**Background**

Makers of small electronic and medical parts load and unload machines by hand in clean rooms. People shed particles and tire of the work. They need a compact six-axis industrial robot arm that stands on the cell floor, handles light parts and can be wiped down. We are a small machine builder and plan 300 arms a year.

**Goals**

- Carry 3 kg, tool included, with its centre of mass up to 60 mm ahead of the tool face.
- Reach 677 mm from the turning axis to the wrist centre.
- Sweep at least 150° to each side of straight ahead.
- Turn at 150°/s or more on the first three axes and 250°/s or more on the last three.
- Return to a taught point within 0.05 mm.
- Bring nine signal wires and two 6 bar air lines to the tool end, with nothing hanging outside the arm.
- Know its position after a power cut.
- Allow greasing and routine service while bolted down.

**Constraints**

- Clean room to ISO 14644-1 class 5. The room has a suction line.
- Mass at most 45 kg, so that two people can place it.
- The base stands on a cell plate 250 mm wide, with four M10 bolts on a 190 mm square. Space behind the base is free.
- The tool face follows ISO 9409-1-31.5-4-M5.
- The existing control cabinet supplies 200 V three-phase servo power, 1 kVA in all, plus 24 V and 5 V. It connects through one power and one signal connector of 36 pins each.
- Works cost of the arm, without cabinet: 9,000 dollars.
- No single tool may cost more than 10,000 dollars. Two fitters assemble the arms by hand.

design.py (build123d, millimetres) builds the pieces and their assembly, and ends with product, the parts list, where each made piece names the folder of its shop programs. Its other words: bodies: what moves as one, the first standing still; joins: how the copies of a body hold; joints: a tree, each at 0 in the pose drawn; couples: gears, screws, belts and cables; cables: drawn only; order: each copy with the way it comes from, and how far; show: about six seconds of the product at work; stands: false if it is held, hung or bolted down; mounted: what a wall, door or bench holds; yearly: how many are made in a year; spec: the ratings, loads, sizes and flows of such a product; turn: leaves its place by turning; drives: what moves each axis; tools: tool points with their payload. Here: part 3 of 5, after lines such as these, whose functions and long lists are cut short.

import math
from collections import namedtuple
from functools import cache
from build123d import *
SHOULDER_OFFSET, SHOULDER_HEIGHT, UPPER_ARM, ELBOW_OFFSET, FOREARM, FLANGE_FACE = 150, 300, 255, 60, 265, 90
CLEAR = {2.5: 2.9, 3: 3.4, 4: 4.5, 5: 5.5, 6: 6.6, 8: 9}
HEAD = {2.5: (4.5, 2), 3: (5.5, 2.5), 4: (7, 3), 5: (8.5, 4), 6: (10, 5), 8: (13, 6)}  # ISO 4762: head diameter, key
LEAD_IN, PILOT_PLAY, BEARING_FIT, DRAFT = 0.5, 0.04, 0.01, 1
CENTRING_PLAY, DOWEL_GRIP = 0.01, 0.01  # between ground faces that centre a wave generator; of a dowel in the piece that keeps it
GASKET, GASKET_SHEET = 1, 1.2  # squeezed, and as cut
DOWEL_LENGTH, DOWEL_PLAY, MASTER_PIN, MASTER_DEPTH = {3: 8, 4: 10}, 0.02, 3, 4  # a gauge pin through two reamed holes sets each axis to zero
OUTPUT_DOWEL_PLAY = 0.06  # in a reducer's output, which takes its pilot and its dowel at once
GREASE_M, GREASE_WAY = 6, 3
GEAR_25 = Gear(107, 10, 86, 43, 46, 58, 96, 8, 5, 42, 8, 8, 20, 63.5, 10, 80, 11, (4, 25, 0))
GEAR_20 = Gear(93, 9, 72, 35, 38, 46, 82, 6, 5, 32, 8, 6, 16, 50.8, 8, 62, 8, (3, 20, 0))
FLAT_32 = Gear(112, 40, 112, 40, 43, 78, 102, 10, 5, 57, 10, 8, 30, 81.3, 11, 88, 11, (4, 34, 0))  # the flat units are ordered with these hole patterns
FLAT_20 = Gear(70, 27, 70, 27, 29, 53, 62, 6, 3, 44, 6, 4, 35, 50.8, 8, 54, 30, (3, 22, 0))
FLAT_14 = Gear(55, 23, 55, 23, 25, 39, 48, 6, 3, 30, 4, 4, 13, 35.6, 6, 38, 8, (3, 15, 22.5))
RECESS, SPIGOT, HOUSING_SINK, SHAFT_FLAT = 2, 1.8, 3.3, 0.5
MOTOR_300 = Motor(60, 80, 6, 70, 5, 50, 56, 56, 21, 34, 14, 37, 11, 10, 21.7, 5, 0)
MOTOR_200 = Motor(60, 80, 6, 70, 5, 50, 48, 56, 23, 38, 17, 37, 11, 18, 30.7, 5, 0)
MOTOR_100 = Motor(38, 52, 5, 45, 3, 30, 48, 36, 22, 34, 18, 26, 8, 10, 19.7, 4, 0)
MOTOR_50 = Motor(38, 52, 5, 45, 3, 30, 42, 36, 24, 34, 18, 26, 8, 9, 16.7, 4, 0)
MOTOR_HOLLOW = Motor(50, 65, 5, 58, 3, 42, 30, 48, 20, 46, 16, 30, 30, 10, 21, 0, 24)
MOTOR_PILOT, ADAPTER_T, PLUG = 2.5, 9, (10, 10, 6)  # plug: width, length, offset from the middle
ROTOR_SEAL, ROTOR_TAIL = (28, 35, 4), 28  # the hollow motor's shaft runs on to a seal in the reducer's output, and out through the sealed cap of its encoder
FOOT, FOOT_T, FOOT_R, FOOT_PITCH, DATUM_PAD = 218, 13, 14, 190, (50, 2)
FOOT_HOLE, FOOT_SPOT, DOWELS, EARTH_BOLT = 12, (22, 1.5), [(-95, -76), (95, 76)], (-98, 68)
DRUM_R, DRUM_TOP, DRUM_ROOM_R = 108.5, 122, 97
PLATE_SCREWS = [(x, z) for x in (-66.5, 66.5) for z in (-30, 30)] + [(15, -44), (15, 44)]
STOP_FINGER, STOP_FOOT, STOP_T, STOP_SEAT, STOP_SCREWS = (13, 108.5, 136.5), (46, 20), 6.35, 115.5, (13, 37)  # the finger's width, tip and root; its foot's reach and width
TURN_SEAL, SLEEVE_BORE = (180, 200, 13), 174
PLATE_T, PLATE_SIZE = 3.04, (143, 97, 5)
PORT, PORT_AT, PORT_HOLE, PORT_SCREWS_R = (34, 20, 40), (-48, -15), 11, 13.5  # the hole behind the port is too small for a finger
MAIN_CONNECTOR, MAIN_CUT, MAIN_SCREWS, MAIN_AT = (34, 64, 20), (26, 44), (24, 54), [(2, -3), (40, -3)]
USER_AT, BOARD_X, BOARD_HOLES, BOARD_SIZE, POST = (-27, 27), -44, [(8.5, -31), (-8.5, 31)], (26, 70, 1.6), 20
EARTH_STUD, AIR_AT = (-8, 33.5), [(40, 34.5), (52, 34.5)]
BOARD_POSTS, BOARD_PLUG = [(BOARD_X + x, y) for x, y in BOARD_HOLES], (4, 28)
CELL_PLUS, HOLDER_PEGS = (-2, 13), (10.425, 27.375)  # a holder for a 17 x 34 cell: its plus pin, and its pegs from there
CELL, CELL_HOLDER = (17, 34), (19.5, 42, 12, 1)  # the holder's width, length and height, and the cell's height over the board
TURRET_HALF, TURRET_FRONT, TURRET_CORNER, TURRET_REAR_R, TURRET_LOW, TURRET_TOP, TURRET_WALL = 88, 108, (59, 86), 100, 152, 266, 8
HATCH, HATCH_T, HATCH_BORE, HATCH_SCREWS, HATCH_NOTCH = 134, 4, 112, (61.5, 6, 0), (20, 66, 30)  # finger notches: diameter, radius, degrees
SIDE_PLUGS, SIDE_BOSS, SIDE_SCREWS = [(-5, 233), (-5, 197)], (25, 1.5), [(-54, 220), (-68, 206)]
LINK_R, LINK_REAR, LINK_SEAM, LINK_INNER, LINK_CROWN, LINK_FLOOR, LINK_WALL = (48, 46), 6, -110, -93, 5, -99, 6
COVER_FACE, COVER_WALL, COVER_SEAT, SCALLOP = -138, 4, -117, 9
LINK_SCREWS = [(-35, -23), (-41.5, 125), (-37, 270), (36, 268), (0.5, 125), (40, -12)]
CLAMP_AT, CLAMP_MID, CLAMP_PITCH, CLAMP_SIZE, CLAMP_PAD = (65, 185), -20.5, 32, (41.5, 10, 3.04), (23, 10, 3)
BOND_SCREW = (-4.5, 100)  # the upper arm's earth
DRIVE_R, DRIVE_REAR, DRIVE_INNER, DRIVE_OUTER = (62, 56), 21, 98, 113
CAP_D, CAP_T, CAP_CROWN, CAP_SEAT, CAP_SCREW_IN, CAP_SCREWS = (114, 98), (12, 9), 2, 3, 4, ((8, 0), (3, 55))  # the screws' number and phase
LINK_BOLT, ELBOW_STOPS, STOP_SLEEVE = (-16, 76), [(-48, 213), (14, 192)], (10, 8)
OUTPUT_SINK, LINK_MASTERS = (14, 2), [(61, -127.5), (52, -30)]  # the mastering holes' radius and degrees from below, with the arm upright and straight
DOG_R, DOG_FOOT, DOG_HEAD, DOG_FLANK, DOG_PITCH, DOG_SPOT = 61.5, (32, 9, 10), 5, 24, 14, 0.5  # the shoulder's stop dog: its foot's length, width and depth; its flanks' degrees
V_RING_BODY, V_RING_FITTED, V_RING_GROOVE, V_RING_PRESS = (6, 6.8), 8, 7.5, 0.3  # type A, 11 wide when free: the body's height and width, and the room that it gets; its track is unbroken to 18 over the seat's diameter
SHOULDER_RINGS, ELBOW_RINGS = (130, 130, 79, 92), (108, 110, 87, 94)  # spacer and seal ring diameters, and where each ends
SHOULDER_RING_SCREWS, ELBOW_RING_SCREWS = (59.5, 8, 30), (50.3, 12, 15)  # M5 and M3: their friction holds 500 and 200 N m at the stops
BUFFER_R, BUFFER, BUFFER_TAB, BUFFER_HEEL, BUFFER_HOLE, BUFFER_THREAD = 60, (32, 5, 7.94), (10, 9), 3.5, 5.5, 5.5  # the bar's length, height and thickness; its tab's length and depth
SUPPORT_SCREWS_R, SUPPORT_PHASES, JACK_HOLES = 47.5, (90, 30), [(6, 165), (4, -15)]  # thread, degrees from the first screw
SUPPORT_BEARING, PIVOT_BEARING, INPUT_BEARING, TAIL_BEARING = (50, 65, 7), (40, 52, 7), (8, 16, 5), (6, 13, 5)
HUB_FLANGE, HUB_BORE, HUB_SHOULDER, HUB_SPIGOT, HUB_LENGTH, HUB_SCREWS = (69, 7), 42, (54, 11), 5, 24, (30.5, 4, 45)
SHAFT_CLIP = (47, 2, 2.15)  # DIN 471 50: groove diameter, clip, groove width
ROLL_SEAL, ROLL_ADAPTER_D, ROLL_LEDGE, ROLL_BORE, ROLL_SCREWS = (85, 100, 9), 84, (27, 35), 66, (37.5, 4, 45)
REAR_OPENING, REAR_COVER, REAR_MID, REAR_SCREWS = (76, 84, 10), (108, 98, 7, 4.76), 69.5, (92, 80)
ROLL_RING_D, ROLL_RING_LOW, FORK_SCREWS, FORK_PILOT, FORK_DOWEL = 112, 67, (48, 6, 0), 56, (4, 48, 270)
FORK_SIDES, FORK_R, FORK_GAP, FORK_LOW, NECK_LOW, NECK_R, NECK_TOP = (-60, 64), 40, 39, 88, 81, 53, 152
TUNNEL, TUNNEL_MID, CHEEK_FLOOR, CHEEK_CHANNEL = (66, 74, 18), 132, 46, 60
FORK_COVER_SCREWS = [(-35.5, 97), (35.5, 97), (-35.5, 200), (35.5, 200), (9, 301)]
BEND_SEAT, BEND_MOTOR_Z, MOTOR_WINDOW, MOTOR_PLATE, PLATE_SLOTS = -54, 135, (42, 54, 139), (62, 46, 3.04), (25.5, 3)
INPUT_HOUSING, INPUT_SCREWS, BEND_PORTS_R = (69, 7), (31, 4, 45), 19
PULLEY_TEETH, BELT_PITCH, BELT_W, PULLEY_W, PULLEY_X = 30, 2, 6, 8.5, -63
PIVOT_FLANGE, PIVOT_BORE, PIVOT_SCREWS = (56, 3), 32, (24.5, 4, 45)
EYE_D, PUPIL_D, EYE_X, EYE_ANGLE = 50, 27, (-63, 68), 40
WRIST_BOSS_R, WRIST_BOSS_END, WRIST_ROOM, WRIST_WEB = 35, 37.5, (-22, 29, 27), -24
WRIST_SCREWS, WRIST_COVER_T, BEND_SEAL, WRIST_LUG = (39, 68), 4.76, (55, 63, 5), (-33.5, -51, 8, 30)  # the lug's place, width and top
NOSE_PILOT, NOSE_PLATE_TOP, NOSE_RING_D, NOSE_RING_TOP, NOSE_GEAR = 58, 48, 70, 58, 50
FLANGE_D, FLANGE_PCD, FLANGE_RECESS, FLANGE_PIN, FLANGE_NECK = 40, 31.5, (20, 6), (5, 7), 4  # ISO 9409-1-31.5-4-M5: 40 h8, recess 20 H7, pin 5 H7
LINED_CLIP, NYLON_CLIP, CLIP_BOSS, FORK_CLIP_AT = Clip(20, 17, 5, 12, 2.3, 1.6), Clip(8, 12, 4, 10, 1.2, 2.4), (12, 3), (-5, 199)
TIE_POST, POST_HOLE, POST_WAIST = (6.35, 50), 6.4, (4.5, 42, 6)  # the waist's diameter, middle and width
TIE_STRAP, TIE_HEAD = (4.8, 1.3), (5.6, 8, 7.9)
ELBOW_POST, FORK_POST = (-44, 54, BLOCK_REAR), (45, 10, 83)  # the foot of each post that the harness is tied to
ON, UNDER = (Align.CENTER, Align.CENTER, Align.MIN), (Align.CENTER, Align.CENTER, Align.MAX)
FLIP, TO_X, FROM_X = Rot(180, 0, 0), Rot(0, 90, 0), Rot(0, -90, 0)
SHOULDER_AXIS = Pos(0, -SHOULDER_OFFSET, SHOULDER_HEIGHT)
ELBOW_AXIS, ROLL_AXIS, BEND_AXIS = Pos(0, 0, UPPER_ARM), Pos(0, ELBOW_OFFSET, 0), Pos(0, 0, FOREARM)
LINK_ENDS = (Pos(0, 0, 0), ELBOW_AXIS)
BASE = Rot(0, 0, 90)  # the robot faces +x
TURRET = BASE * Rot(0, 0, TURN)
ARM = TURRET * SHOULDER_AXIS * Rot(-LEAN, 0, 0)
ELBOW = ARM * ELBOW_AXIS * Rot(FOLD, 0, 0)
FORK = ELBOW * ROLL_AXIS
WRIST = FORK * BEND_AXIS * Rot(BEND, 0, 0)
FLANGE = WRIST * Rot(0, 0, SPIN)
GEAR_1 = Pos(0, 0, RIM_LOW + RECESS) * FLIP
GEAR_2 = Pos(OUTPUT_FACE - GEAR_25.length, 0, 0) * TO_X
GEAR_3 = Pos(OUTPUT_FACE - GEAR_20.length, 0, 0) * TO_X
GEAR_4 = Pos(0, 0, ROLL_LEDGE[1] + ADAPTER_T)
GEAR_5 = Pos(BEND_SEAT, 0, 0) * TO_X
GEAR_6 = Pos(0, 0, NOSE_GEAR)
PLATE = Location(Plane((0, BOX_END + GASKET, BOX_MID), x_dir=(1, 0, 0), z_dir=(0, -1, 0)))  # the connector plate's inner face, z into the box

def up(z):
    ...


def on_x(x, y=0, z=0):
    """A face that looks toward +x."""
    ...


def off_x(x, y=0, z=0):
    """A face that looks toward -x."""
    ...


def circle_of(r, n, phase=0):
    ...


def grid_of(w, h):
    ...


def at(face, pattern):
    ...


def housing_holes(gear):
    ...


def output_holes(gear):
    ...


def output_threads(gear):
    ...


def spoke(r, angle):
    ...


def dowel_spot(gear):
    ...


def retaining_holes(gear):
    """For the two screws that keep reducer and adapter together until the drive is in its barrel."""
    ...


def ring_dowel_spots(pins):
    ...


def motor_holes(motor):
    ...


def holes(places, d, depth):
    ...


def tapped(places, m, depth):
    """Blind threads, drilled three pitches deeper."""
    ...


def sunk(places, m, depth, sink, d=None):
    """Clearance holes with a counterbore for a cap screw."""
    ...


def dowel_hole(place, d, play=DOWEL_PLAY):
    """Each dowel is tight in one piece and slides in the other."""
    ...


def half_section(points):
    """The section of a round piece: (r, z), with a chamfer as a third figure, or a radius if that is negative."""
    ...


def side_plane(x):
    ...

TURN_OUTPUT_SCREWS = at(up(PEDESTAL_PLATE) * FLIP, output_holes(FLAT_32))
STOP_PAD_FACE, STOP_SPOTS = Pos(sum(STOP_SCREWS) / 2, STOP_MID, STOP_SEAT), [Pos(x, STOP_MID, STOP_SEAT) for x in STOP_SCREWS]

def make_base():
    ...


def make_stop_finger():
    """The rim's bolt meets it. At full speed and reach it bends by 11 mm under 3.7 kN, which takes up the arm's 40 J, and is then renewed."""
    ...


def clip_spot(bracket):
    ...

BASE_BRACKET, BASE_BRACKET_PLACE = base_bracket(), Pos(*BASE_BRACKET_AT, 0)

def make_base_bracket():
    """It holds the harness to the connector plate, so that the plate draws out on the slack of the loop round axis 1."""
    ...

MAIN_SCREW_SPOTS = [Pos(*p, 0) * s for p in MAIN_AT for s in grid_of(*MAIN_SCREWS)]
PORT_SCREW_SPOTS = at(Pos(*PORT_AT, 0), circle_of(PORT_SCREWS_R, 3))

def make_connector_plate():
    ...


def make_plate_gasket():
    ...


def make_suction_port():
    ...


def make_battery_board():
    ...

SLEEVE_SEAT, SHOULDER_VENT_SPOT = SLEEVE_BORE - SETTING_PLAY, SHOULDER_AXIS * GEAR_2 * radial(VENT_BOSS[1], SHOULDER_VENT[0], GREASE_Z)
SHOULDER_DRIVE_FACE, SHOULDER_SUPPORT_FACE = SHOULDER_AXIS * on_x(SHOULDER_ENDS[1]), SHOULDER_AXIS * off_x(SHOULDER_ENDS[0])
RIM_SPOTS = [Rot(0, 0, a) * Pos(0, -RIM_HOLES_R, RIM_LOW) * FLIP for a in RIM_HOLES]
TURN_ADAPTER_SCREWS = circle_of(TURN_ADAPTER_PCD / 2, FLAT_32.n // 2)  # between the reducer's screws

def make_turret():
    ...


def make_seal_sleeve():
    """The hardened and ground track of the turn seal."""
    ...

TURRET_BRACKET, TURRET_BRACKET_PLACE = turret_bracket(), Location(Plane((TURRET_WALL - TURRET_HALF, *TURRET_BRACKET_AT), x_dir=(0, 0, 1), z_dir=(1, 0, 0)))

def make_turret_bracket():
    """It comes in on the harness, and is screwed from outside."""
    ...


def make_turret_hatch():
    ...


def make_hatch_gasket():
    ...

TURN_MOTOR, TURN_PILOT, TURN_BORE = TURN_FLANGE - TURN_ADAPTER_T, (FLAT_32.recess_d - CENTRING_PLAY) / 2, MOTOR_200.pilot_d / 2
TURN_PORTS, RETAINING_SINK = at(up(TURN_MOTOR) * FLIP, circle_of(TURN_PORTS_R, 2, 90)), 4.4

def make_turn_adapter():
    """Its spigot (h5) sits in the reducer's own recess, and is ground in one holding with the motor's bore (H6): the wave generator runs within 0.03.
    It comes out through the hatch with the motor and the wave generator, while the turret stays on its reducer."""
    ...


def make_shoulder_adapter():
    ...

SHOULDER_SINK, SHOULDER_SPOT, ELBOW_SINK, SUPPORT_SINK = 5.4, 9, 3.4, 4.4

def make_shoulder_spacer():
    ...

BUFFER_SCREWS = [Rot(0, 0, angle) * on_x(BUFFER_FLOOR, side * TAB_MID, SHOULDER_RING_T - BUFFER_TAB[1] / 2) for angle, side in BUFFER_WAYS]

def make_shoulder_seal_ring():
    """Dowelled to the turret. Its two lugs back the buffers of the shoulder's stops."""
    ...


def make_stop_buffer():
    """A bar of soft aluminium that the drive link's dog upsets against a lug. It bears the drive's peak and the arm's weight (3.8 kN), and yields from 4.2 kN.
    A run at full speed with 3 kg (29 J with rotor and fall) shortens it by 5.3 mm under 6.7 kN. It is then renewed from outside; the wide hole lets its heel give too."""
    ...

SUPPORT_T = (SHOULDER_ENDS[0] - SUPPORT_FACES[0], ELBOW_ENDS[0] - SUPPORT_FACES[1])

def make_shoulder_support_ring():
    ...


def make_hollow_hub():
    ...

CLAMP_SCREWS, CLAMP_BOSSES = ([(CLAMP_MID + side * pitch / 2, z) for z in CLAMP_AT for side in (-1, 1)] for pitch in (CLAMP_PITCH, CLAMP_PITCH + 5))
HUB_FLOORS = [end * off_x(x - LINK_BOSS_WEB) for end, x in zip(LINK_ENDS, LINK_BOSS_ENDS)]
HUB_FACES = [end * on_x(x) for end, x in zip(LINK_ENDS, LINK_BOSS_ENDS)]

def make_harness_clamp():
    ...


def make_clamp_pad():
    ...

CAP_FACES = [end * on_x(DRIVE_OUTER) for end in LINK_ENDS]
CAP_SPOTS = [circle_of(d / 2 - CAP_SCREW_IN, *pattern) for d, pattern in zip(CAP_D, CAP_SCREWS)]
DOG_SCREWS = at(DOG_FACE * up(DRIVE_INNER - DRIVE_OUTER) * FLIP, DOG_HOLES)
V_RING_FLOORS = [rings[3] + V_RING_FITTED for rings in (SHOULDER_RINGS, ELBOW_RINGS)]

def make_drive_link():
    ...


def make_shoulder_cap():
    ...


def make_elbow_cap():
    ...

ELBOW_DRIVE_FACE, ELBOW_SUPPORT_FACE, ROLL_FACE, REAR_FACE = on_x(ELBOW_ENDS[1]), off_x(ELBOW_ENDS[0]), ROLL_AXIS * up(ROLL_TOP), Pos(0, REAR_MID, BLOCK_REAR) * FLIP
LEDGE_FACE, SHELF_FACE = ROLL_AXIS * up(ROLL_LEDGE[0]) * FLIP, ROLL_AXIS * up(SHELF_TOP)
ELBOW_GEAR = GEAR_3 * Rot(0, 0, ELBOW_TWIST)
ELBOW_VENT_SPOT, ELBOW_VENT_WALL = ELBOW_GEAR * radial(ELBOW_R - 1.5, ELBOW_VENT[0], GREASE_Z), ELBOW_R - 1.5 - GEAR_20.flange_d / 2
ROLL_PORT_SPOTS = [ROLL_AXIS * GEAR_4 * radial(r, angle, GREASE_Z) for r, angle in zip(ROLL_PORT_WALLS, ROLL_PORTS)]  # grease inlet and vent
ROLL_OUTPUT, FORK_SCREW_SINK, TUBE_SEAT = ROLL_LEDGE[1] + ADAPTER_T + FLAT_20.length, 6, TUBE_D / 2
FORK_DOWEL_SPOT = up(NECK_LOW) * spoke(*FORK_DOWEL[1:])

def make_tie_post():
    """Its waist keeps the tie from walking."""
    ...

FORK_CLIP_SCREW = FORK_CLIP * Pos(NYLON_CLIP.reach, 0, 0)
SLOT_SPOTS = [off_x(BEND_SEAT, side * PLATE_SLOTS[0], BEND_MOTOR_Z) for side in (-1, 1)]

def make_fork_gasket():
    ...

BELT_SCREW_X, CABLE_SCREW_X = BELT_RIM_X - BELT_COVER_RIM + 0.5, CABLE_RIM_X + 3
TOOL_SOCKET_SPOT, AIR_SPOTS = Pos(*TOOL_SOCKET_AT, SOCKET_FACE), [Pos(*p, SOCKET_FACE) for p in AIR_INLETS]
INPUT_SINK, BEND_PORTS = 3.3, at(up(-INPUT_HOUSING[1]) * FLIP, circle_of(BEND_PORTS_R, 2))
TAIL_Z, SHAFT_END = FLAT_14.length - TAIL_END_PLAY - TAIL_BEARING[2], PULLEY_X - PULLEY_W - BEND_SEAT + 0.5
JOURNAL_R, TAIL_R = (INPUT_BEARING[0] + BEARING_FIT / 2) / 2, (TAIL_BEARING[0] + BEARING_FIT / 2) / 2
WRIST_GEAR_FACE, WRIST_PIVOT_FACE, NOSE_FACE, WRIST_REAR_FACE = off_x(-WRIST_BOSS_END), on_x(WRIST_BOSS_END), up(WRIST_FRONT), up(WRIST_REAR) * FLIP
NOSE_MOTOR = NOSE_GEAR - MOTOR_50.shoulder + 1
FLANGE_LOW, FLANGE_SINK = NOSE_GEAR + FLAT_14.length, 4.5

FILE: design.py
FLANGE_PROFILE = [(2.1, FLANGE_LOW - 2), ((FLAT_14.bore - PILOT_PLAY) / 2, FLANGE_LOW - 2, LEAD_IN), ((FLAT_14.bore - PILOT_PLAY) / 2, FLANGE_LOW), (FLAT_14.out_d / 2 - 0.5, FLANGE_LOW),
                  (FLAT_14.out_d / 2 - 0.5, FLANGE_LOW + FLANGE_NECK), (FLANGE_D / 2, FLANGE_LOW + FLANGE_NECK, 0.3), (FLANGE_D / 2, FLANGE_FACE, LEAD_IN), (FLANGE_RECESS[0] / 2, FLANGE_FACE, LEAD_IN),
                  (FLANGE_RECESS[0] / 2, FLANGE_FACE - FLANGE_RECESS[1]), (2.1, FLANGE_FACE - FLANGE_RECESS[1])]
# Two opposite pairs of screws hold the flange, so that their preload is centred: its rim lifts at 59 N m, three times the bend axis's peak.
# One of the small pair goes down through the tool's pin hole and lies under its floor. The reducer is ordered with these threads.
FLANGE_SPOT, FLANGE_SCREWS = 7.5, output_holes(FLAT_14)[1::2]
DEEP_M, DEEP_SINK, DEEP_SPOTS, DEEP_SCREWS = 2.5, 10, (4.8, 6.5), circle_of(FLANGE_PCD / 2, 2, 45)
FLANGE_PIN_SPOT = up(FLANGE_FACE) * DEEP_SCREWS[0]
FLANGE_THREADS = [(FLAT_14.out_m, hole) for hole in FLANGE_SCREWS] + [(DEEP_M, hole) for hole in DEEP_SCREWS]


def flange_notches():
    """Two opposite screws lie in notches that are open to the rim."""
    with BuildSketch() as notches:
        with Locations(*[spot * Pos(4, 0) for spot in FLANGE_SCREWS]):
            SlotCenterToCenter(8, FLANGE_SPOT)
    return notches.sketch


def make_tool_flange():
    """ISO 9409-1-31.5-4-M5, with the grease inlet of axis 6 in its middle."""
    with BuildPart() as flange:
        revolve(half_section(FLANGE_PROFILE), Axis.Z)
        sunk(at(up(FLANGE_FACE), FLANGE_SCREWS), 4, FLANGE_FACE - FLANGE_LOW, FLANGE_SINK, FLANGE_SPOT)
        extrude(up(FLANGE_FACE) * flange_notches(), amount=FLANGE_SINK, dir=(0, 0, -1), mode=Mode.SUBTRACT)
        for hole, d in zip(DEEP_SCREWS, DEEP_SPOTS):
            sunk([up(FLANGE_FACE) * hole], DEEP_M, FLANGE_FACE - FLANGE_LOW, DEEP_SINK, d)
        holes([FLANGE_PIN_SPOT], FLANGE_PIN[0] + 0.01, FLANGE_PIN[1])
        dowel_hole(up(FLANGE_LOW) * dowel_spot(FLAT_14) * FLIP, FLAT_14.dowel[0], -DOWEL_GRIP)
        tapped(at(up(FLANGE_FACE), circle_of(FLANGE_PCD / 2, 4)), 5, 8)
        holes([up(FLANGE_FACE)], 5, FLANGE_FACE - FLANGE_LOW + 2)
    return flange.part


# ================================================================ bought parts
def turned(points):
    with BuildPart() as piece:
        revolve(half_section(points), Axis.Z)
    return piece.part


def ring_section(bore, d, start, end, edge=0):
    corner = (edge,) if edge else ()
    return [(bore / 2, start, *corner), (d / 2, start, *corner), (d / 2, end, *corner), (bore / 2, end, *corner)]


def hexagon(flats, z, height, mode=Mode.ADD):
    with BuildSketch(Plane.XY.offset(z), mode=Mode.PRIVATE) as section:
        RegularPolygon(flats / 2, 6, major_radius=False)
    extrude(section.sketch, amount=height, mode=mode)


def shank(m, length):
    return [(0, -length), (m / 2, -length, min(0.6, 0.12 * m)), (m / 2, 0)]


@cache
def make_cap_screw(m, length):
    head, key = HEAD[m]
    with BuildPart() as screw:
        revolve(half_section([*shank(m, length), (head / 2, 0), (head / 2, m, 0.08 * m), (0, m)]), Axis.Z)
        hexagon(key, m, -0.55 * m, Mode.SUBTRACT)
    return screw.part


def make_button_screw():
    with BuildPart() as screw:
        revolve(half_section([*shank(4, 10), (3.8, 0), (3.8, 0.4), (3.2, 1.3, -2), (1.7, 2.2), (0, 2.2)]), Axis.Z)
        hexagon(2.5, 2.2, -1.3, Mode.SUBTRACT)
    return screw.part


def make_set_screw(m, length):
    with BuildPart() as screw:
        revolve(half_section([*shank(m, length), (0, 0)]), Axis.Z)
        hexagon(m / 2, 0, -0.4 * m, Mode.SUBTRACT)
    return screw.part


def make_earth_bolt():
    with BuildPart() as bolt:
        revolve(half_section([*shank(8, 12), (7.5, 0), (7.5, 5.3, 0.9), (0, 5.3)]), Axis.Z)
        hexagon(13, 5.3, -20, Mode.INTERSECT)
    return bolt.part


UNION_HEAD, UNION_END, UNION_PLUG, FITTING_TOP, AIR_BARB, COUPLER = 9, 21, (9.7, 7), 17, 13, (12, 28)


def make_grease_union():
    """Through the turret's wall: R 1/8 outside, a push-in end for the tube inside."""
    with BuildPart() as union:
        revolve(half_section([(0, 3), (9.8, 3), (9.8, UNION_HEAD, 1.3), (0, UNION_HEAD)]), Axis.Z)
        hexagon(17, 3, UNION_HEAD - 3, Mode.INTERSECT)
        revolve(half_section([(1.5, -UNION_END), (6, -UNION_END, 0.5), (6, -12), *shank(16, 12)[1:], (10.5, 0), (10.5, 3, 0.5), (1.5, 3)]), Axis.Z)
        holes([up(UNION_HEAD)], UNION_PLUG[0], UNION_PLUG[1] + 1.5)
    return union.part


def make_union_plug():  # DIN 906
    d, length = UNION_PLUG
    with BuildPart() as plug:
        revolve(half_section([*shank(d, length), (0, 0)]), Axis.Z)
        hexagon(5, 0, -4, Mode.SUBTRACT)
    return plug.part


def make_tube_fitting():
    with BuildPart() as fitting:
        hexagon(10, 0, 5)
        revolve(half_section([*shank(GREASE_M, 5), (5, 0), (5, FITTING_TOP - 2, 0.5), (4, FITTING_TOP - 2), (4, FITTING_TOP), (0, FITTING_TOP)]), Axis.Z)
        Hole(1.5)
    return fitting.part


def make_air_union():
    """A port outside, and a barb for the hose inside."""
    with BuildPart() as union:
        hexagon(8, 0, 3)
        revolve(half_section([(0, -AIR_BARB), (1.4, -AIR_BARB), (1.8, 2 - AIR_BARB), (1.5, 2 - AIR_BARB), (1.5, -6), *shank(5, 6)[1:], (3.5, 0), (3.5, 6, -1), (0, 6)]), Axis.Z)
        Hole(1)
    return union.part


def make_coupler():
    """A latched plug in its socket, in the line of a lead."""
    d, length = COUPLER
    return turned([(0, 0), (d / 2 - 1, 0, 1), (d / 2 - 1, length / 2), (d / 2, length / 2), (d / 2, length, 1), (0, length)])


def make_cell_holder():
    """Its sides reach past the cell's middle and grip it. Its two solder pins are not drawn."""
    width, length, height, lift = CELL_HOLDER
    with BuildPart() as holder:
        Box(width, length, height, align=ON)
        with Locations(up(lift + CELL[0] / 2) * Rot(90, 0, 0)):
            Cylinder(CELL[0] / 2 + 0.1, CELL[1], mode=Mode.SUBTRACT)
        with Locations(*[Pos(0, side * (HOLDER_PEGS[1] - HOLDER_PEGS[0]) / 2, 0) for side in (-1, 1)]):
            Cylinder(1.5, BOARD_SIZE[2], align=UNDER)
    return holder.part


def make_battery_cell():
    d, length = CELL
    return turned([(0, 0), (d / 2, 0, 0.5), (d / 2, length - 1, 0.5), (3.2, length - 1), (3.2, length), (0, length)])


def make_dowel(d, length):  # ISO 2338
    return turned([(0, 0), (d / 2, 0, d / 10), (d / 2, length, d / 10), (0, length)])


def make_washer(bore, d, t):
    return turned(ring_section(bore, d, 0, t))


def make_tapped_hexagon(m, flats, height):
    with BuildPart() as nut:
        hexagon(flats, 0, height)
        Hole(m / 2)
    return nut.part


def make_shaft_circlip():
    r = SHAFT_CLIP[0] / 2
    with BuildPart() as clip:
        with BuildSketch():
            with Locations((0, 1)):
                Circle(r + 4.1)
            with Locations((-5.6, -r - 2), (5.6, -r - 2)):
                RectangleRounded(5, 8, 1)
            Circle(r, mode=Mode.SUBTRACT)
            Rectangle(6.3, 2 * r, align=(Align.CENTER, Align.MAX), mode=Mode.SUBTRACT)
            with Locations((-5.6, -r - 3.5), (5.6, -r - 3.5)):
                Circle(1.25, mode=Mode.SUBTRACT)
        extrude(amount=SHAFT_CLIP[1])
    return clip.part


def race_sizes(bearing):
    """The radius of the balls' circle, and of a ball."""
    return (bearing[0] + bearing[1]) / 4, (bearing[1] - bearing[0]) / 8


def make_race(bearing, outer):
    pitch, ball = race_sizes(bearing)
    bore, d = (2 * pitch + 1.2 * ball, bearing[1]) if outer else (bearing[0], 2 * pitch - 1.2 * ball)
    with BuildPart() as race:
        revolve(half_section(ring_section(bore, d, 0, bearing[2], 0.3)), Axis.Z)
        with Locations(up(bearing[2] / 2)):
            Torus(pitch, 1.04 * ball, mode=Mode.SUBTRACT)
        if outer:  # the two seals
            for z in (0.3, bearing[2] - 0.9):
                revolve(half_section(ring_section(2 * pitch - 1.2 * ball + 0.2, bore + 0.8, z, z + 0.6)), Axis.Z)
    return race.part


def make_balls(bearing):
    pitch, ball = race_sizes(bearing)
    with BuildPart() as balls:
        revolve(half_section(ring_section(2 * pitch - 0.7 * ball, 2 * pitch + 0.7 * ball, bearing[2] / 2 - 0.4 * ball, bearing[2] / 2 + 1.2 * ball)), Axis.Z)
        with Locations(*at(up(bearing[2] / 2), circle_of(pitch, 28))):
            Sphere(ball)
    return balls.part


def make_small_race(bearing, outer):
    bore, d, width = bearing
    split = bore + 0.32 * (d - bore)
    return turned(ring_section(split + 0.2, d, 0, width, 0.2) if outer else ring_section(bore, split, 0, width))


def make_shaft_seal(seal, dust_lip=False):
    """The air side lies on z = 0."""
    r, h, w = seal[0] / 2, (seal[1] - seal[0]) / 2, seal[2]
    section = [(0.93, 0), (1, 0.1), (1, 0.9), (0.93, 1), (0.74, 1), (0.72, 0.28), (0.32, 0.28), (0.4, 0.6), (0.4, 0.92), (0.23, 0.95), (0, 0.72), (0.2, 0.28), *[(0, 0.12), (0, 0.06), (0.22, 0.12)] * dust_lip, (0.22, 0)]
    return turned([(r + a * h, b * w) for a, b in section])


def make_v_ring(seat_d):
    """As fitted: its back lies on z = 0, its bore grips the seat, and its lip presses on the face at the other end."""
    (height, body), bore, tip = V_RING_BODY, seat_d / 2 - V_RING_PRESS, V_RING_FITTED + V_RING_PRESS
    r = seat_d / 2 + height
    return turned([(bore, 0), (r - 0.5, 0), (r, body - 1.5), (bore + 2.3, body - 1.2), (r, tip - 1.2), (r, tip), (r - 1, tip), (bore, body)])


def output_start(gear):
    return gear.length - 2 * gear.out_m - 1


def make_reducer_housing(gear):
    """The circular spline, with the outer ring of the crossed roller bearing."""
    teeth, out, start = gear.pitch_d / 2 + 0.1, gear.out_d / 2 + 0.1, output_start(gear)
    outside = [(gear.flange_d / 2, 0, 0.3), (gear.flange_d / 2, gear.flange_t, 0.3)]
    if gear.flange_d > gear.body_d:
        outside += [(gear.body_d / 2, gear.flange_t), (gear.body_d / 2, gear.housing, LEAD_IN)]
    inside = [(out, gear.housing), (out, start - 0.3), (teeth + 1, start - 0.3), (teeth + 1, RECESS + gear.spline), (teeth, RECESS + gear.spline), (teeth, RECESS), (gear.recess_d / 2, RECESS), (gear.recess_d / 2, 0)]
    with BuildPart() as housing:
        revolve(half_section(outside + inside), Axis.Z)
        holes(at(up(gear.flange_t), housing_holes(gear)), CLEAR[gear.m], gear.flange_t)
        if gear.flange_d > gear.body_d:
            holes(at(up(gear.flange_t), retaining_holes(gear)), 4, gear.flange_t)
        elif gear is not FLAT_32:
            holes(at(up(gear.housing), housing_holes(gear)), 2 * gear.m, HOUSING_SINK)
    return housing.part


def make_reducer_output(gear, threads=None, play=-BEARING_FIT):
    """Ordered with a sliding hole for the dowel, which is pressed half its length into the driven piece beforehand: no press force passes the bearing."""
    with BuildPart() as output:
        revolve(half_section(ring_section(gear.bore + play, gear.out_d - PILOT_PLAY, output_start(gear), gear.length, 0.3)), Axis.Z)
        for m, hole in threads or output_threads(gear):
            holes([up(gear.length) * hole], m, 2 * gear.out_m)
        dowel_hole(up(gear.length) * dowel_spot(gear), gear.dowel[0], OUTPUT_DOWEL_PLAY)
    return output.part


def make_flexspline(gear):
    r, wall, top = gear.pitch_d / 2, gear.pitch_d / 80, output_start(gear)
    return turned([(r - wall, RECESS), (r, RECESS), (r, top - 1), (gear.out_pcd / 2, top - 1), (gear.out_pcd / 2, top), (gear.bore / 2 + 1, top), (gear.bore / 2 + 1, top - 1 - wall), (r - wall, top - 1 - wall)])


def hub_end(gear):
    return RECESS + gear.spline + 1


def make_wave_generator(gear, play=CENTRING_PLAY):
    """The cam with its thin bearing, on a hub that a flat of the shaft drives."""
    r, hub, end = gear.pitch_d / 2 - gear.pitch_d / 80 - 0.1, gear.shaft_d / 2 + 4, hub_end(gear)
    with BuildPart() as cam:
        revolve(half_section([(0, 1), (hub, 1), (hub, RECESS + 0.5), (r, RECESS + 0.5, 0.3), (r, end - 1, 0.3), (hub, end - 1), (hub, end), (0, end)]), Axis.Z)
        with BuildSketch():
            Circle((gear.shaft_d + play) / 2)
            with Locations((gear.shaft_d - SHAFT_FLAT + play / 2, 0)):
                Rectangle(gear.shaft_d, gear.shaft_d, mode=Mode.SUBTRACT)
        extrude(amount=end, mode=Mode.SUBTRACT)
    return cam.part


def plug_place(motor, encoder):
    """The middle of the top of a motor's power plug, or of its encoder plug."""
    z = -motor.stator - motor.brake - motor.encoder / 2 if encoder else PLUG[1] / 2 - motor.stator
    return Vector(motor.plug_top, -PLUG[2] if encoder else PLUG[2], z)


def add_plug(motor, encoder, root):
    with Locations(plug_place(motor, encoder)):
        Box(motor.plug_top - root, *PLUG[:2], align=(Align.MAX, Align.CENTER, Align.CENTER))


def rotor_sizes(motor):
    """The radius of the journals and of the magnets."""
    return motor.shaft_d / 2 + 1.5, (motor.frame + motor.shaft_d) / 4 - 1


def make_motor_stator(motor):
    journal, magnets = rotor_sizes(motor)
    with BuildPart() as stator:
        Box(motor.frame, motor.frame, motor.flange_t, align=UNDER)
        Cylinder(motor.corner_d / 2, motor.flange_t, align=UNDER, mode=Mode.INTERSECT)
        Cylinder(motor.pilot_d / 2, MOTOR_PILOT, align=ON)
        with BuildSketch():
            RegularPolygon(motor.frame / 2, 8, major_radius=False, rotation=22.5)
        extrude(amount=-motor.stator)
        add_plug(motor, False, magnets + 1)
        holes(motor_holes(motor), CLEAR[motor.m], motor.flange_t)
        Hole(journal + 0.05)
        holes([up(-motor.flange_t - 3)], 2 * magnets + 0.6, motor.stator)
    return stator.part


def make_motor_brake(motor):
    journal, magnets = rotor_sizes(motor)
    with BuildPart() as brake:
        revolve(half_section(ring_section(2 * journal + 0.1, motor.brake_d, -motor.stator - motor.brake, -motor.stator)), Axis.Z)
        holes([up(-motor.stator - 6)], 2 * magnets + 4, 3.4)
    return brake.part


def make_motor_encoder(motor):
    top = -motor.stator - motor.brake
    with BuildPart() as encoder:
        with Locations(up(top)):
            Cylinder(motor.encoder_d / 2, motor.encoder, align=UNDER)
        fillet(encoder.edges().sort_by(Axis.Z)[0], 2)
        add_plug(motor, True, motor.encoder_d / 2 - 6)
        holes([up(top)], motor.encoder_d - 6, motor.encoder - 6)
        if motor.bore:
            holes([up(top)], ROTOR_TAIL + 0.1, motor.encoder)
    return encoder.part


ROTOR_END = ADAPTER_T + FLAT_20.length - 1


def make_motor_rotor(motor):
    """Shaft, magnets, brake disc and code disc."""
    (journal, magnets), r, tail = rotor_sizes(motor), motor.shaft_d / 2, -motor.stator - motor.brake - 7
    with BuildPart() as rotor:
        revolve(half_section([(motor.bore / 2, tail), (journal, tail), (journal, motor.shoulder), (r, motor.shoulder), (r, motor.shaft, 0.4), (motor.bore / 2, motor.shaft)]), Axis.Z)
        for d, start, end in ((2 * magnets, 3 - motor.stator, -motor.flange_t - 5), (2 * magnets + 3, -motor.stator - 9.2, -motor.stator - 6.2), (motor.encoder_d - 9, tail, tail + 1)):
            revolve(half_section(ring_section(2 * r, d, start, end)), Axis.Z)
        with Locations((r - SHAFT_FLAT, 0, motor.shoulder)):
            Box(2, 2 * r, motor.shaft, align=(Align.MIN, Align.CENTER, Align.MIN), mode=Mode.SUBTRACT)
        if motor.end_m:
            holes([up(motor.shaft)], motor.end_m, 10)
        else:  # the ground tracks of the encoder's seal and of the rotor's
            revolve(half_section(ring_section(motor.bore, ROTOR_TAIL, -motor.stator - motor.brake - motor.encoder, tail)), Axis.Z)
            revolve(half_section([(motor.bore / 2, motor.shaft), (ROTOR_SEAL[0] / 2, motor.shaft), (ROTOR_SEAL[0] / 2, ROTOR_END, 0.8), (motor.bore / 2, ROTOR_END)]), Axis.Z)
    return rotor.part


PULLEY_R, PULLEY_SCREW = PULLEY_TEETH * BELT_PITCH / (2 * math.pi), Pos(4 - SHAFT_FLAT + 4, 0, PULLEY_W / 2) * TO_X
BELT_LAND, BELT_BACK, TOOTH_DEPTH = 0.25, 0.38, 0.75


def make_pulley():
    with BuildPart() as pulley:
        with BuildSketch():
            Circle(PULLEY_R - BELT_LAND)
            with PolarLocations(PULLEY_R - BELT_LAND - TOOTH_DEPTH + 0.55, PULLEY_TEETH):
                Circle(0.55, mode=Mode.SUBTRACT)
        extrude(amount=PULLEY_W)
        with Locations(up(0), up(PULLEY_W - 0.75)):
            Cylinder(11, 0.75, align=ON)
        Hole(JOURNAL_R + BEARING_FIT)
        holes([PULLEY_SCREW * up(3)], 3, 7)
    return pulley.part


def make_belt():
    """Drawn smooth, at the lands between its teeth."""
    with BuildPart() as belt:
        with BuildSketch():
            SlotCenterToCenter(FOREARM - BEND_MOTOR_Z, 2 * (PULLEY_R + BELT_BACK + 0.3))
            SlotCenterToCenter(FOREARM - BEND_MOTOR_Z, 2 * (PULLEY_R - BELT_LAND), mode=Mode.SUBTRACT)
        extrude(amount=BELT_W / 2, both=True)
    return belt.part


MAIN_FLANGE, MAIN_TAIL, SOCKET_THREAD, SOCKET_TAIL, SOCKET_NUT = 3, 12, 15, 21, (16, 19, 3)


def make_main_connector(keyed):
    with BuildPart() as connector:
        with BuildSketch():
            RectangleRounded(*MAIN_CONNECTOR[:2], 3)
        extrude(amount=MAIN_FLANGE)
        with BuildSketch(Plane.XY.offset(-MAIN_TAIL)):
            RectangleRounded(MAIN_CUT[0] - 0.4, MAIN_CUT[1] - 0.4, 2)
        extrude(amount=MAIN_TAIL + MAIN_CONNECTOR[2])
        with BuildSketch(Plane.XY.offset(MAIN_CONNECTOR[2])):
            RectangleRounded(MAIN_CUT[0] - 3, MAIN_CUT[1] - 3, 1)
            with Locations((MAIN_CUT[0] / 2 - 2, keyed * (MAIN_CUT[1] / 2 - 6))):
                Rectangle(2, 3, mode=Mode.SUBTRACT)  # key
        extrude(amount=-10, mode=Mode.SUBTRACT)
        with Locations(up(MAIN_CONNECTOR[2] - 10)), GridLocations(3.81, 5.7, 6, 6):
            Box(0.9, 0.9, 7, align=ON)
        holes(at(up(MAIN_FLANGE), grid_of(*MAIN_SCREWS)), CLEAR[3], MAIN_FLANGE)
    return connector.part


def make_user_socket():
    with BuildPart() as socket:
        revolve(half_section([*shank(16, SOCKET_THREAD), (10, 0), (10, 4, 0.4), (6, 4), (6, -5), (4.2, -5), (4.2, 3.5), (0, 3.5)]), Axis.Z)
        with Locations(up(-SOCKET_TAIL)):
            Box(PLUG[0], PLUG[0], SOCKET_TAIL - SOCKET_THREAD, align=ON)  # the lead's plug
        holes(at(up(3.5), circle_of(3.15, 9, 30) + circle_of(1.2, 3, 90)), 0.8, 8)
    return socket.part


def make_p_clip(bundle, reach, m, width, band, legs):
    with BuildPart() as clip:
        with BuildSketch():
            with Locations((reach / 2, 0)):
                SlotCenterToCenter(reach, width)
        extrude(amount=legs)
        with Locations(up(bundle / 2 + band) * Rot(90, 0, 0)):
            Cylinder(bundle / 2 + band, width + 2 * (band > legs))
            Hole(bundle / 2)
        holes([Pos(reach, 0, legs)], m + 0.3, legs)
    return clip.part


def make_cable_tie(r, others, head_angle):
    """Drawn tight round a circle at the origin and others beside it, each (x, y, radius)."""
    (width, strap), circles = TIE_STRAP, [(0, 0, r), *others]
    with BuildPart() as tie:
        with BuildSketch():
            with Locations(Rot(0, 0, head_angle) * Pos(r + 0.3, 0)):
                Rectangle(*TIE_HEAD[:2], align=(Align.MIN, Align.CENTER))
        extrude(amount=TIE_HEAD[2] / 2, both=True)
        with BuildSketch():
            for grown, mode in ((strap, Mode.ADD), (0, Mode.SUBTRACT)):
                make_hull([Edge.make_circle(size + grown, Plane((x, y, 0))) for x, y, size in circles], mode=mode)
        extrude(amount=width / 2, both=True)
    return tie.part


def make_air_filter():
    with BuildPart() as plug:
        hexagon(8, 0, 3)
        revolve(half_section([*shank(5, 4), (3.5, 0), (3.5, 6, -1), (0, 6)]), Axis.Z)
        Hole(1.25)
    return plug.part


TERMINAL_T, TERMINAL_BARREL, TERMINAL_SLEEVE, NUT_M4 = 0.8, (4, 4.8), (7.8, 10.5, 4.9), (4, 7, 3.2)  # the sleeve's start, length and diameter
TERMINAL_END = (TERMINAL_SLEEVE[0] + TERMINAL_SLEEVE[1], TERMINAL_BARREL[0] / 2)


def make_ring_terminal():
    (d, length), start = TERMINAL_BARREL, TERMINAL_SLEEVE[0]
    with BuildPart() as terminal:
        with BuildSketch():
            Circle(4.25)
            Rectangle(start - 0.2, 0.85 * d, align=(Align.MIN, Align.CENTER))
            Circle(2.15, mode=Mode.SUBTRACT)
        extrude(amount=TERMINAL_T)
        with BuildSketch(side_plane(start - 0.8)), Locations((0, d / 2)):
            Circle(d / 2)
            Circle(d / 2 - TERMINAL_T, mode=Mode.SUBTRACT)
        extrude(amount=length)
    return terminal.part


def make_terminal_sleeve():
    start, length, d = TERMINAL_SLEEVE
    with BuildPart() as sleeve:
        with BuildSketch(side_plane(start)), Locations((0, TERMINAL_END[1])):
            Circle(d / 2)
            Circle(TERMINAL_END[1] + 0.03, mode=Mode.SUBTRACT)
        extrude(amount=length)
        fillet(sleeve.edges().filter_by(GeomType.CIRCLE).group_by(Axis.X)[-1].sort_by(SortBy.RADIUS)[-1], 0.2)
    return sleeve.part


EYE_PAD, EYE_LIFT, EYE_BACK = (4, 9, 24), 0.5, 1  # where the foam pad begins, its width and length


def make_eye_back():
    with BuildPart() as back:
        Cylinder(EYE_D / 2, EYE_BACK, align=ON)
        with Locations((EYE_PAD[0], 0)):
            Box(*EYE_PAD[1:], 4, align=(Align.MIN, Align.CENTER, Align.MAX))
        with Locations(up(-FORK_R - EYE_LIFT) * TO_X):
            Cylinder(FORK_R, EYE_D, mode=Mode.SUBTRACT)
    return back.part


def make_eye_pupil():
    return turned([(0, EYE_BACK), (PUPIL_D / 2, EYE_BACK), (PUPIL_D / 2, EYE_BACK + 1.5, -0.7), (0, EYE_BACK + 1.5)])


def make_eye_dome():
    r = EYE_D / 2
    return turned([(r - 0.4, EYE_BACK), (r, EYE_BACK), (r, EYE_BACK + 6, -5), (0, EYE_BACK + 8), (0, EYE_BACK + 7.6), (r - 0.4, EYE_BACK + 5.6, -4.6)])


# ================================================================ where the pieces sit
AXES = ("Turn", "Shoulder", "Elbow", "Roll", "Bend", "Flange")
GEARS = dict(zip(AXES, (FLAT_32, GEAR_25, GEAR_20, FLAT_20, FLAT_14, FLAT_14)))
MOTORS = dict(zip(AXES, (MOTOR_200, MOTOR_300, MOTOR_100, MOTOR_HOLLOW, MOTOR_50, MOTOR_50)))
RATIOS = dict(zip(AXES, (120, 160, 160, 100, 100, 50)))
PANEL, BARREL, CHEEKS = BASE * PLATE, TURRET * SHOULDER_AXIS, FORK * BEND_AXIS
HOUSING = dict(zip(AXES, (TURRET * GEAR_1, BARREL * GEAR_2, ELBOW * ELBOW_GEAR, FORK * GEAR_4, CHEEKS * GEAR_5, WRIST * GEAR_6)))
OUTPUT = dict(zip(AXES, (BASE * GEAR_1, ARM * GEAR_2, ARM * ELBOW_AXIS * GEAR_3, FORK * GEAR_4, WRIST * GEAR_5, FLANGE * GEAR_6)))
BEND_MOTOR = FORK * off_x(BEND_SEAT, 0, BEND_MOTOR_Z)
MOTOR = {"Turn": HOUSING["Turn"] * up(TURN_MOTOR), "Shoulder": HOUSING["Shoulder"] * up(-ADAPTER_T), "Elbow": HOUSING["Elbow"] * up(-ADAPTER_T),
         "Roll": HOUSING["Roll"] * up(-ADAPTER_T) * Rot(0, 0, 90), "Bend": BEND_MOTOR, "Flange": WRIST * up(NOSE_MOTOR)}
INPUT = MOTOR | {"Bend": HOUSING["Bend"]}
CAM = {axis: Location(HOUSING[axis].position, INPUT[axis].orientation) for axis in AXES}  # each wave generator lines up with its shaft's flat

DRIVE_ENDS = [TURRET * SHOULDER_DRIVE_FACE, ELBOW * ELBOW_DRIVE_FACE]
SEAL_RINGS = [BARREL * on_x(SHOULDER_RINGS[2]), ELBOW * on_x(ELBOW_RINGS[2])]
SUPPORTS = [face * Rot(0, 0, phase) * up(t) * FLIP for face, phase, t in zip((TURRET * SHOULDER_SUPPORT_FACE, ELBOW * ELBOW_SUPPORT_FACE), SUPPORT_PHASES, SUPPORT_T)]
HUBS = at(ARM, HUB_FACES)
HUB_BEARINGS = [hub * up(HUB_SHOULDER[1]) for hub in HUBS]

DRIVE_V_RINGS = [ARM * end * off_x(floor) for end, floor in zip(LINK_ENDS, V_RING_FLOORS)]
CLAMPS = [ARM * off_x(LINK_SEAM, CLAMP_MID, z) * Rot(0, 0, 90) for z in CLAMP_AT]
STOPS = [ARM * off_x(DRIVE_INNER, *p) for p in ELBOW_STOPS]
PIVOT, PIVOT_RACES = CHEEKS * on_x(CHEEK_FLOOR), WRIST * on_x(WRIST_BOSS_END - PIVOT_BEARING[2])
INPUT_RACES, TAIL_RACES = HOUSING["Bend"] * up(-INPUT_BEARING[2]), HOUSING["Bend"] * up(TAIL_Z)
PULLEYS = [HOUSING["Bend"] * up(PULLEY_X - PULLEY_W - BEND_SEAT), BEND_MOTOR * up(BEND_SEAT - PULLEY_X)]
HATCH_FACE, BOARD = TURRET * up(TURRET_TOP - HATCH_T), PANEL * Pos(BOARD_X, 0, POST)
HOLDER_PLACE = BOARD * Pos(CELL_PLUS[0], CELL_PLUS[1] - sum(HOLDER_PEGS) / 2, BOARD_SIZE[2])
EARTH, EARTH_WASHER = BASE * Pos(*EARTH_BOLT, FOOT_T - FOOT_SPOT[1]), (8.4, 16, 1.6)
PLUG_SPOTS, PLUG_RING = [TURRET * off_x(-TURRET_HALF - SIDE_BOSS[1], *p) for p in SIDE_PLUGS], (16.2, 20, 1.5)
EYES = [CHEEKS * Rot(EYE_ANGLE, 0, 0) * Pos(x, 0, FORK_R + EYE_LIFT) for x in EYE_X]
SQUEEZED = up((GASKET - GASKET_SHEET) / 2)
END_WASHERS = {axis: CAM[axis] * up(hub_end(GEARS[axis])) for axis in ("Turn", "Shoulder", "Elbow", "Flange")}
STUD = PANEL * Pos(*EARTH_STUD, 0)
TERMINALS = [STUD * up(NUT_M4[2]), ARM * off_x(LINK_SEAM, *BOND_SCREW) * Rot(0, 0, 180)]
DOWEL_PLACES = {axis: OUTPUT[axis] * up(gear.length - DOWEL_LENGTH[gear.dowel[0]] / 2) * dowel_spot(gear) for axis, gear in GEARS.items()}
DOWEL_PLACES["Fork"] = FORK * FORK_DOWEL_SPOT * up(-DOWEL_LENGTH[FORK_DOWEL[0]] / 2)
DOWEL_JOBS = {4: ("Turn", "Shoulder", "Fork"), 3: ("Elbow", "Roll", "Bend", "Flange")}
GREASE_PLUGS = at(ARM, CAP_FACES) + [TURRET * SHOULDER_VENT_SPOT, ELBOW * ELBOW_VENT_SPOT] + at(ELBOW, ROLL_PORT_SPOTS)
UNIONS, FITTINGS = [place * up(PLUG_RING[2]) for place in PLUG_SPOTS], at(HOUSING["Turn"], TURN_PORTS)[::-1]

# The harness is held on both sides of every joint: by two lined clips round axis 1, the link's two clamps, and then by ties and a nylon clip.
LEADS = {"power": 4.5, "large power": 5, "encoder": 3.5, "user": 5, "air": 4, "earth": 2.6}
BRACKETS = [PANEL * BASE_BRACKET_PLACE, TURRET * TURRET_BRACKET_PLACE]
CLIP_SCREWS = [place * clip_spot(bracket) for place, bracket in zip(BRACKETS, (BASE_BRACKET, TURRET_BRACKET))]
CLIPS = [screw * Rot(0, 0, angle) * Pos(-LINED_CLIP.reach, 0, 0) for screw, angle in zip(CLIP_SCREWS, (180, 90))]
COUPLER_AT = [(12, -40, 246), (12, -54, 246)]  # the shoulder motor's power and encoder plugs, at the edge of the hatch
# Each tie draws a bundle against its post; in the wrist, it holds the last two leads to the motor's brake.
BUNDLES, POST_WAYS, WRIST_TIE_Z, WRIST_LEADS = (8.7, 6.8), (228, 90), -20, ((-59, "power"), (-17, "encoder"), (26, "power"))  # radii; degrees round the motor
POSTS = [frame * Pos(*foot) * Rot(0, 0, angle) for frame, foot, angle in zip((ELBOW, FORK), (ELBOW_POST, FORK_POST), POST_WAYS)]
TIES = [post * Pos(-r - TIE_POST[0] / 2, 0, POST_WAIST[1]) for post, r in zip(POSTS, BUNDLES)]
ON_BRAKE = [(*tuple(spoke((MOTOR_50.brake_d + LEADS[kind]) / 2, angle).position)[:2], LEADS[kind] / 2) for angle, kind in WRIST_LEADS]


def make_post_tie(r, head_angle):
    return make_cable_tie(r, [(r + TIE_POST[0] / 2, 0, POST_WAIST[0] / 2)], head_angle)


def dowels(d):
    return [DOWEL_PLACES[job] * make_dowel(d, DOWEL_LENGTH[d]) for job in DOWEL_JOBS[d]]


def ring_dowels(face, pins):
    return [place * make_dowel(pins.d, pins.length) for place in at(face * up(-pins.depth), ring_dowel_spots(pins))]


def outside_plate(x, y):
    return PANEL * Pos(x, y, -PLATE_T) * FLIP


def lying(x):
    """A flat piece of a link or of the fork, with its underside at x."""
    return Location(side_plane(x))


def motor_screws(axis):
    return at(MOTOR[axis] * up(-MOTORS[axis].flange_t) * FLIP, motor_holes(MOTORS[axis]))


def housing_screws(axis, z):
    return at(HOUSING[axis] * up(z), housing_holes(GEARS[axis]))


SCREWS = {  # job: thread, length, and where the heads bear
    "connector plate": (4, 12, [outside_plate(*p) for p in PLATE_SCREWS]),
    "connectors": (3, 6, [PANEL * spot * up(-PLATE_T - MAIN_FLANGE) * FLIP for spot in MAIN_SCREW_SPOTS]),
    "port": (3, 8, at(PANEL, PORT_SCREW_SPOTS)),
    "posts": (3, 8, [outside_plate(*p) for p in BOARD_POSTS]),
    "board": (3, 6, [PANEL * Pos(*p, POST + BOARD_SIZE[2]) for p in BOARD_POSTS]),
    "earth stud": (4, 12, [outside_plate(*EARTH_STUD)]),
    "base bracket": (4, 8, [BRACKETS[0] * Pos(*p, -PLATE_T) * FLIP for p in BASE_BRACKET.foot_holes]),
    "base clip": (5, 6, [CLIP_SCREWS[0] * up(LINED_CLIP.legs)]),
    "stop finger": (8, 20, [BASE * place * up(STOP_T) for place in STOP_SPOTS]),
    "Turn motor": (5, 16, motor_screws("Turn")),
    "Turn housing": (5, 50, housing_screws("Turn", FLAT_32.housing)),
    "Turn adapter": (5, 16, [MOTOR["Turn"] * place * FLIP for place in TURN_ADAPTER_SCREWS]),
    "Turn output": (8, 25, at(BASE, TURN_OUTPUT_SCREWS)),
    "Turn stop": (6, 10, [TURRET * RIM_SPOTS[0]]),
    "turret bracket": (5, 12, [TURRET * off_x(-TURRET_HALF, *p) for p in SIDE_SCREWS]),
    "turret clip": (5, 6, [CLIP_SCREWS[1] * up(LINED_CLIP.legs)]),
    "Shoulder motor": (5, 16, motor_screws("Shoulder")),
    "Shoulder housing": (5, 30, housing_screws("Shoulder", GEAR_25.flange_t)),
    "buffers": (4, 12, [SEAL_RINGS[0] * place * up(BUFFER[2]) for place in BUFFER_SCREWS]),
    "Shoulder ring": (5, 25, at(BARREL * on_x(SHOULDER_RINGS[3] - SHOULDER_SINK), circle_of(*SHOULDER_RING_SCREWS))),
    "Shoulder support": (4, 16, at(SUPPORTS[0] * up(SUPPORT_SINK) * FLIP, circle_of(SUPPORT_SCREWS_R, 3))),
    "Shoulder output": (8, 20, at(ARM * CAP_FACES[0] * up(-OUTPUT_SINK[1]), output_holes(GEAR_25))),
    "stop dog": (4, 10, [ARM * place * up(-DOG_SPOT) for place in DOG_SCREWS]),
    "link bolt": (6, 8, [ARM * off_x(DRIVE_INNER, *LINK_BOLT)]),  # a spare stop bolt
    "Elbow motor": (3, 12, motor_screws("Elbow")),
    "Elbow housing": (5, 30, housing_screws("Elbow", GEAR_20.flange_t)),
    "Elbow ring": (3, 16, at(ELBOW * on_x(ELBOW_RINGS[3] - ELBOW_SINK), circle_of(*ELBOW_RING_SCREWS))),
    "Elbow support": (4, 10, at(SUPPORTS[1] * up(SUPPORT_SINK) * FLIP, circle_of(SUPPORT_SCREWS_R, 3))),
    "Elbow output": (6, 20, at(ARM * CAP_FACES[1], output_holes(GEAR_20))),
    "Elbow stops": (6, 16, [stop * up(STOP_SLEEVE[1]) for stop in STOPS]),
    "caps": (4, 8, [ARM * face * up(CAP_SEAT) * spot for face, spots in zip(CAP_FACES, CAP_SPOTS) for spot in spots]),
    "hubs": (4, 12, [ARM * floor * spot for floor in HUB_FLOORS for spot in circle_of(*HUB_SCREWS)]),
    "clamps": (3, 10, [ARM * off_x(LINK_SEAM - CLAMP_SIZE[2], *p) for p in CLAMP_SCREWS]),
    "bond": (4, 10, [TERMINALS[1] * up(TERMINAL_T)]),
    "link cover": (4, 16, [ARM * off_x(COVER_SEAT, *p) for p in LINK_SCREWS]),
    "Roll motor": (3, 12, motor_screws("Roll")),
    "Roll housing": (3, 30, housing_screws("Roll", FLAT_20.housing - HOUSING_SINK)),
    "Roll adapter": (4, 16, at(ELBOW * LEDGE_FACE, circle_of(*ROLL_SCREWS))),
    "Roll output": (4, 16, at(FORK * up(NECK_LOW + 2), output_holes(FLAT_20))),
    "elbow cover": (4, 12, at(ELBOW * REAR_FACE * up(GASKET + REAR_COVER[3]), grid_of(*REAR_SCREWS))),
    "fork": (4, 16, at(FORK * up(ROLL_RING_LOW + FORK_SCREW_SINK) * FLIP, circle_of(*FORK_SCREWS))),
    "Bend motor": (3, 8, motor_screws("Bend")),
    "motor plate": (4, 10, [FORK * spot * up(MOTOR_PLATE[2]) for spot in SLOT_SPOTS]),
    "Bend housing": (3, 25, housing_screws("Bend", FLAT_14.housing - HOUSING_SINK)),
    "input housing": (3, 10, at(HOUSING["Bend"] * up(INPUT_SINK - INPUT_HOUSING[1]) * FLIP, circle_of(*INPUT_SCREWS))),
    "Bend output": (4, 10, at(WRIST * on_x(WRIST_WEB), output_holes(FLAT_14))),
    "pivot": (3, 10, at(PIVOT * up(PIVOT_FLANGE[1]), circle_of(*PIVOT_SCREWS))),
    "fork clip": (4, 10, [FORK * FORK_CLIP_SCREW * up(NYLON_CLIP.legs)]),
    "belt cover": (3, 10, [FORK * off_x(BELT_SCREW_X, *p) for p in FORK_COVER_SCREWS]),
    "cable cover": (3, 10, [FORK * on_x(CABLE_SCREW_X, *p) for p in FORK_COVER_SCREWS]),
    "Flange motor": (3, 10, motor_screws("Flange")),
    "Flange housing": (3, 25, housing_screws("Flange", FLAT_14.housing - HOUSING_SINK)),
    "nose": (4, 16, at(WRIST * up(NOSE_PLATE_TOP), grid_of(*WRIST_SCREWS))),
    "wrist cover": (3, 12, at(WRIST * WRIST_REAR_FACE * up(GASKET + WRIST_COVER_T), grid_of(*WRIST_SCREWS))),
    "Flange output": (4, 16, at(FLANGE * up(FLANGE_FACE - FLANGE_SINK), FLANGE_SCREWS)),
    "Flange deep": (DEEP_M, 10, at(FLANGE * up(FLANGE_FACE - DEEP_SINK), DEEP_SCREWS)),
    **{f"{axis} retaining": (4, 12, [MOTOR[axis] * place * up(RETAINING_SINK) * FLIP for place in retaining_holes(GEARS[axis])]) for axis in ("Shoulder", "Elbow")},
    **{f"{axis} cam": (MOTORS[axis].end_m, 10, [place * up(1)]) for axis, place in END_WASHERS.items()},
}


def cap_screws(m, length):
    return [place * make_cap_screw(m, length) for *size, places in SCREWS.values() if size == [m, length] for place in places]


if __name__ == "__main__":
    small_motors, buffer, post = (MOTOR["Bend"], MOTOR["Flange"]), make_stop_buffer(), make_tie_post()
    hub, clamp, pad, fork_gasket = make_hollow_hub(), make_harness_clamp(), make_clamp_pad(), make_fork_gasket()
    assembly = Compound(children=[
        BASE * make_base(),  # Base-1
        BASE * up(DRUM_TOP) * FLIP * make_shaft_seal(TURN_SEAL, dust_lip=True),  # Turn seal-1
        EARTH * make_washer(*EARTH_WASHER),  # Earth washer-1
        EARTH * up(EARTH_WASHER[2]) * make_earth_bolt(),  # Earth bolt-1
        BASE * up(STOP_SEAT) * make_stop_finger(),  # Stop finger-1
        BRACKETS[0] * make_base_bracket(),  # Base bracket-1
        BRACKETS[1] * make_turret_bracket(),  # Turret bracket-1
        *[place * make_p_clip(*LINED_CLIP) for place in CLIPS],  # Harness clip
        *[place * make_air_union() for place in [outside_plate(*p) for p in AIR_AT] + at(FORK, AIR_SPOTS)],  # Air union
        PANEL * SQUEEZED * make_plate_gasket(),  # Plate gasket-1
        PANEL * make_connector_plate(),  # Connector plate-1
        outside_plate(*PORT_AT) * make_suction_port(),  # Suction port-1
        outside_plate(*MAIN_AT[0]) * make_main_connector(1),  # Power inlet-1
        outside_plate(*MAIN_AT[1]) * make_main_connector(-1),  # Signal connector-1
        *[place * make_user_socket() for place in (outside_plate(*USER_AT), FORK * TOOL_SOCKET_SPOT)],  # User socket
        PANEL * Pos(*USER_AT, 0) * make_tapped_hexagon(*SOCKET_NUT),  # Socket nut-1
        *[PANEL * Pos(*p, 0) * make_tapped_hexagon(3, 5.5, POST) for p in BOARD_POSTS],  # Standoff
        *[place * make_tapped_hexagon(*NUT_M4) for place in (STUD, TERMINALS[0] * up(TERMINAL_T))],  # Earth nut
        *[place * make_ring_terminal() for place in TERMINALS],  # Earth terminal
        *[place * make_terminal_sleeve() for place in TERMINALS],  # Terminal sleeve
        BOARD * make_battery_board(),  # Battery board-1
        HOLDER_PLACE * make_cell_holder(),  # Cell holder-1
        HOLDER_PLACE * Pos(0, -CELL[1] / 2, CELL_HOLDER[3] + CELL[0] / 2) * Rot(-90, 0, 0) * make_battery_cell(),  # Battery cell-1
        TURRET * make_turret(),  # Turret-1
        TURRET * make_seal_sleeve(),  # Seal sleeve-1
        HATCH_FACE * up(-GASKET) * SQUEEZED * make_hatch_gasket(),  # Hatch gasket-1
        HATCH_FACE * make_turret_hatch(),  # Turret hatch-1
        *[HATCH_FACE * up(HATCH_T) * spot * make_button_screw() for spot in circle_of(*HATCH_SCREWS)],  # Hatch screw
        *[place * make_washer(*PLUG_RING) for place in PLUG_SPOTS],  # Plug ring
        *[place * make_grease_union() for place in UNIONS],  # Grease union
        *[place * up(UNION_HEAD) * make_union_plug() for place in UNIONS],  # Union plug
        *[place * make_tube_fitting() for place in FITTINGS],  # Tube fitting
        TURRET * on_x(*COUPLER_AT[0]) * make_coupler(),  # Power coupler-1
        TURRET * on_x(*COUPLER_AT[1]) * make_coupler(),  # Encoder coupler-1
        HOUSING["Turn"] * make_turn_adapter(),  # Turn adapter-1
        HOUSING["Shoulder"] * make_shoulder_adapter(),  # Shoulder adapter-1
        *[place * post for place in POSTS],  # Tie post
        TIES[0] * make_post_tie(BUNDLES[0], 245),  # Elbow tie-1
        TIES[1] * make_post_tie(BUNDLES[1], 180),  # Fork tie-1
        WRIST * up(WRIST_TIE_Z) * make_cable_tie(MOTOR_50.brake_d / 2, ON_BRAKE, 120),  # Wrist tie-1
        DRIVE_ENDS[0] * make_shoulder_spacer(),  # Shoulder spacer-1
        SEAL_RINGS[0] * make_shoulder_seal_ring(),  # Shoulder seal ring-1
        SUPPORTS[0] * make_shoulder_support_ring(),  # Shoulder support ring-1
        ARM * make_drive_link(),  # Drive link-1
        ARM * CAP_FACES[0] * make_shoulder_cap(),  # Shoulder cap-1
        ARM * CAP_FACES[1] * make_elbow_cap(),  # Elbow cap-1
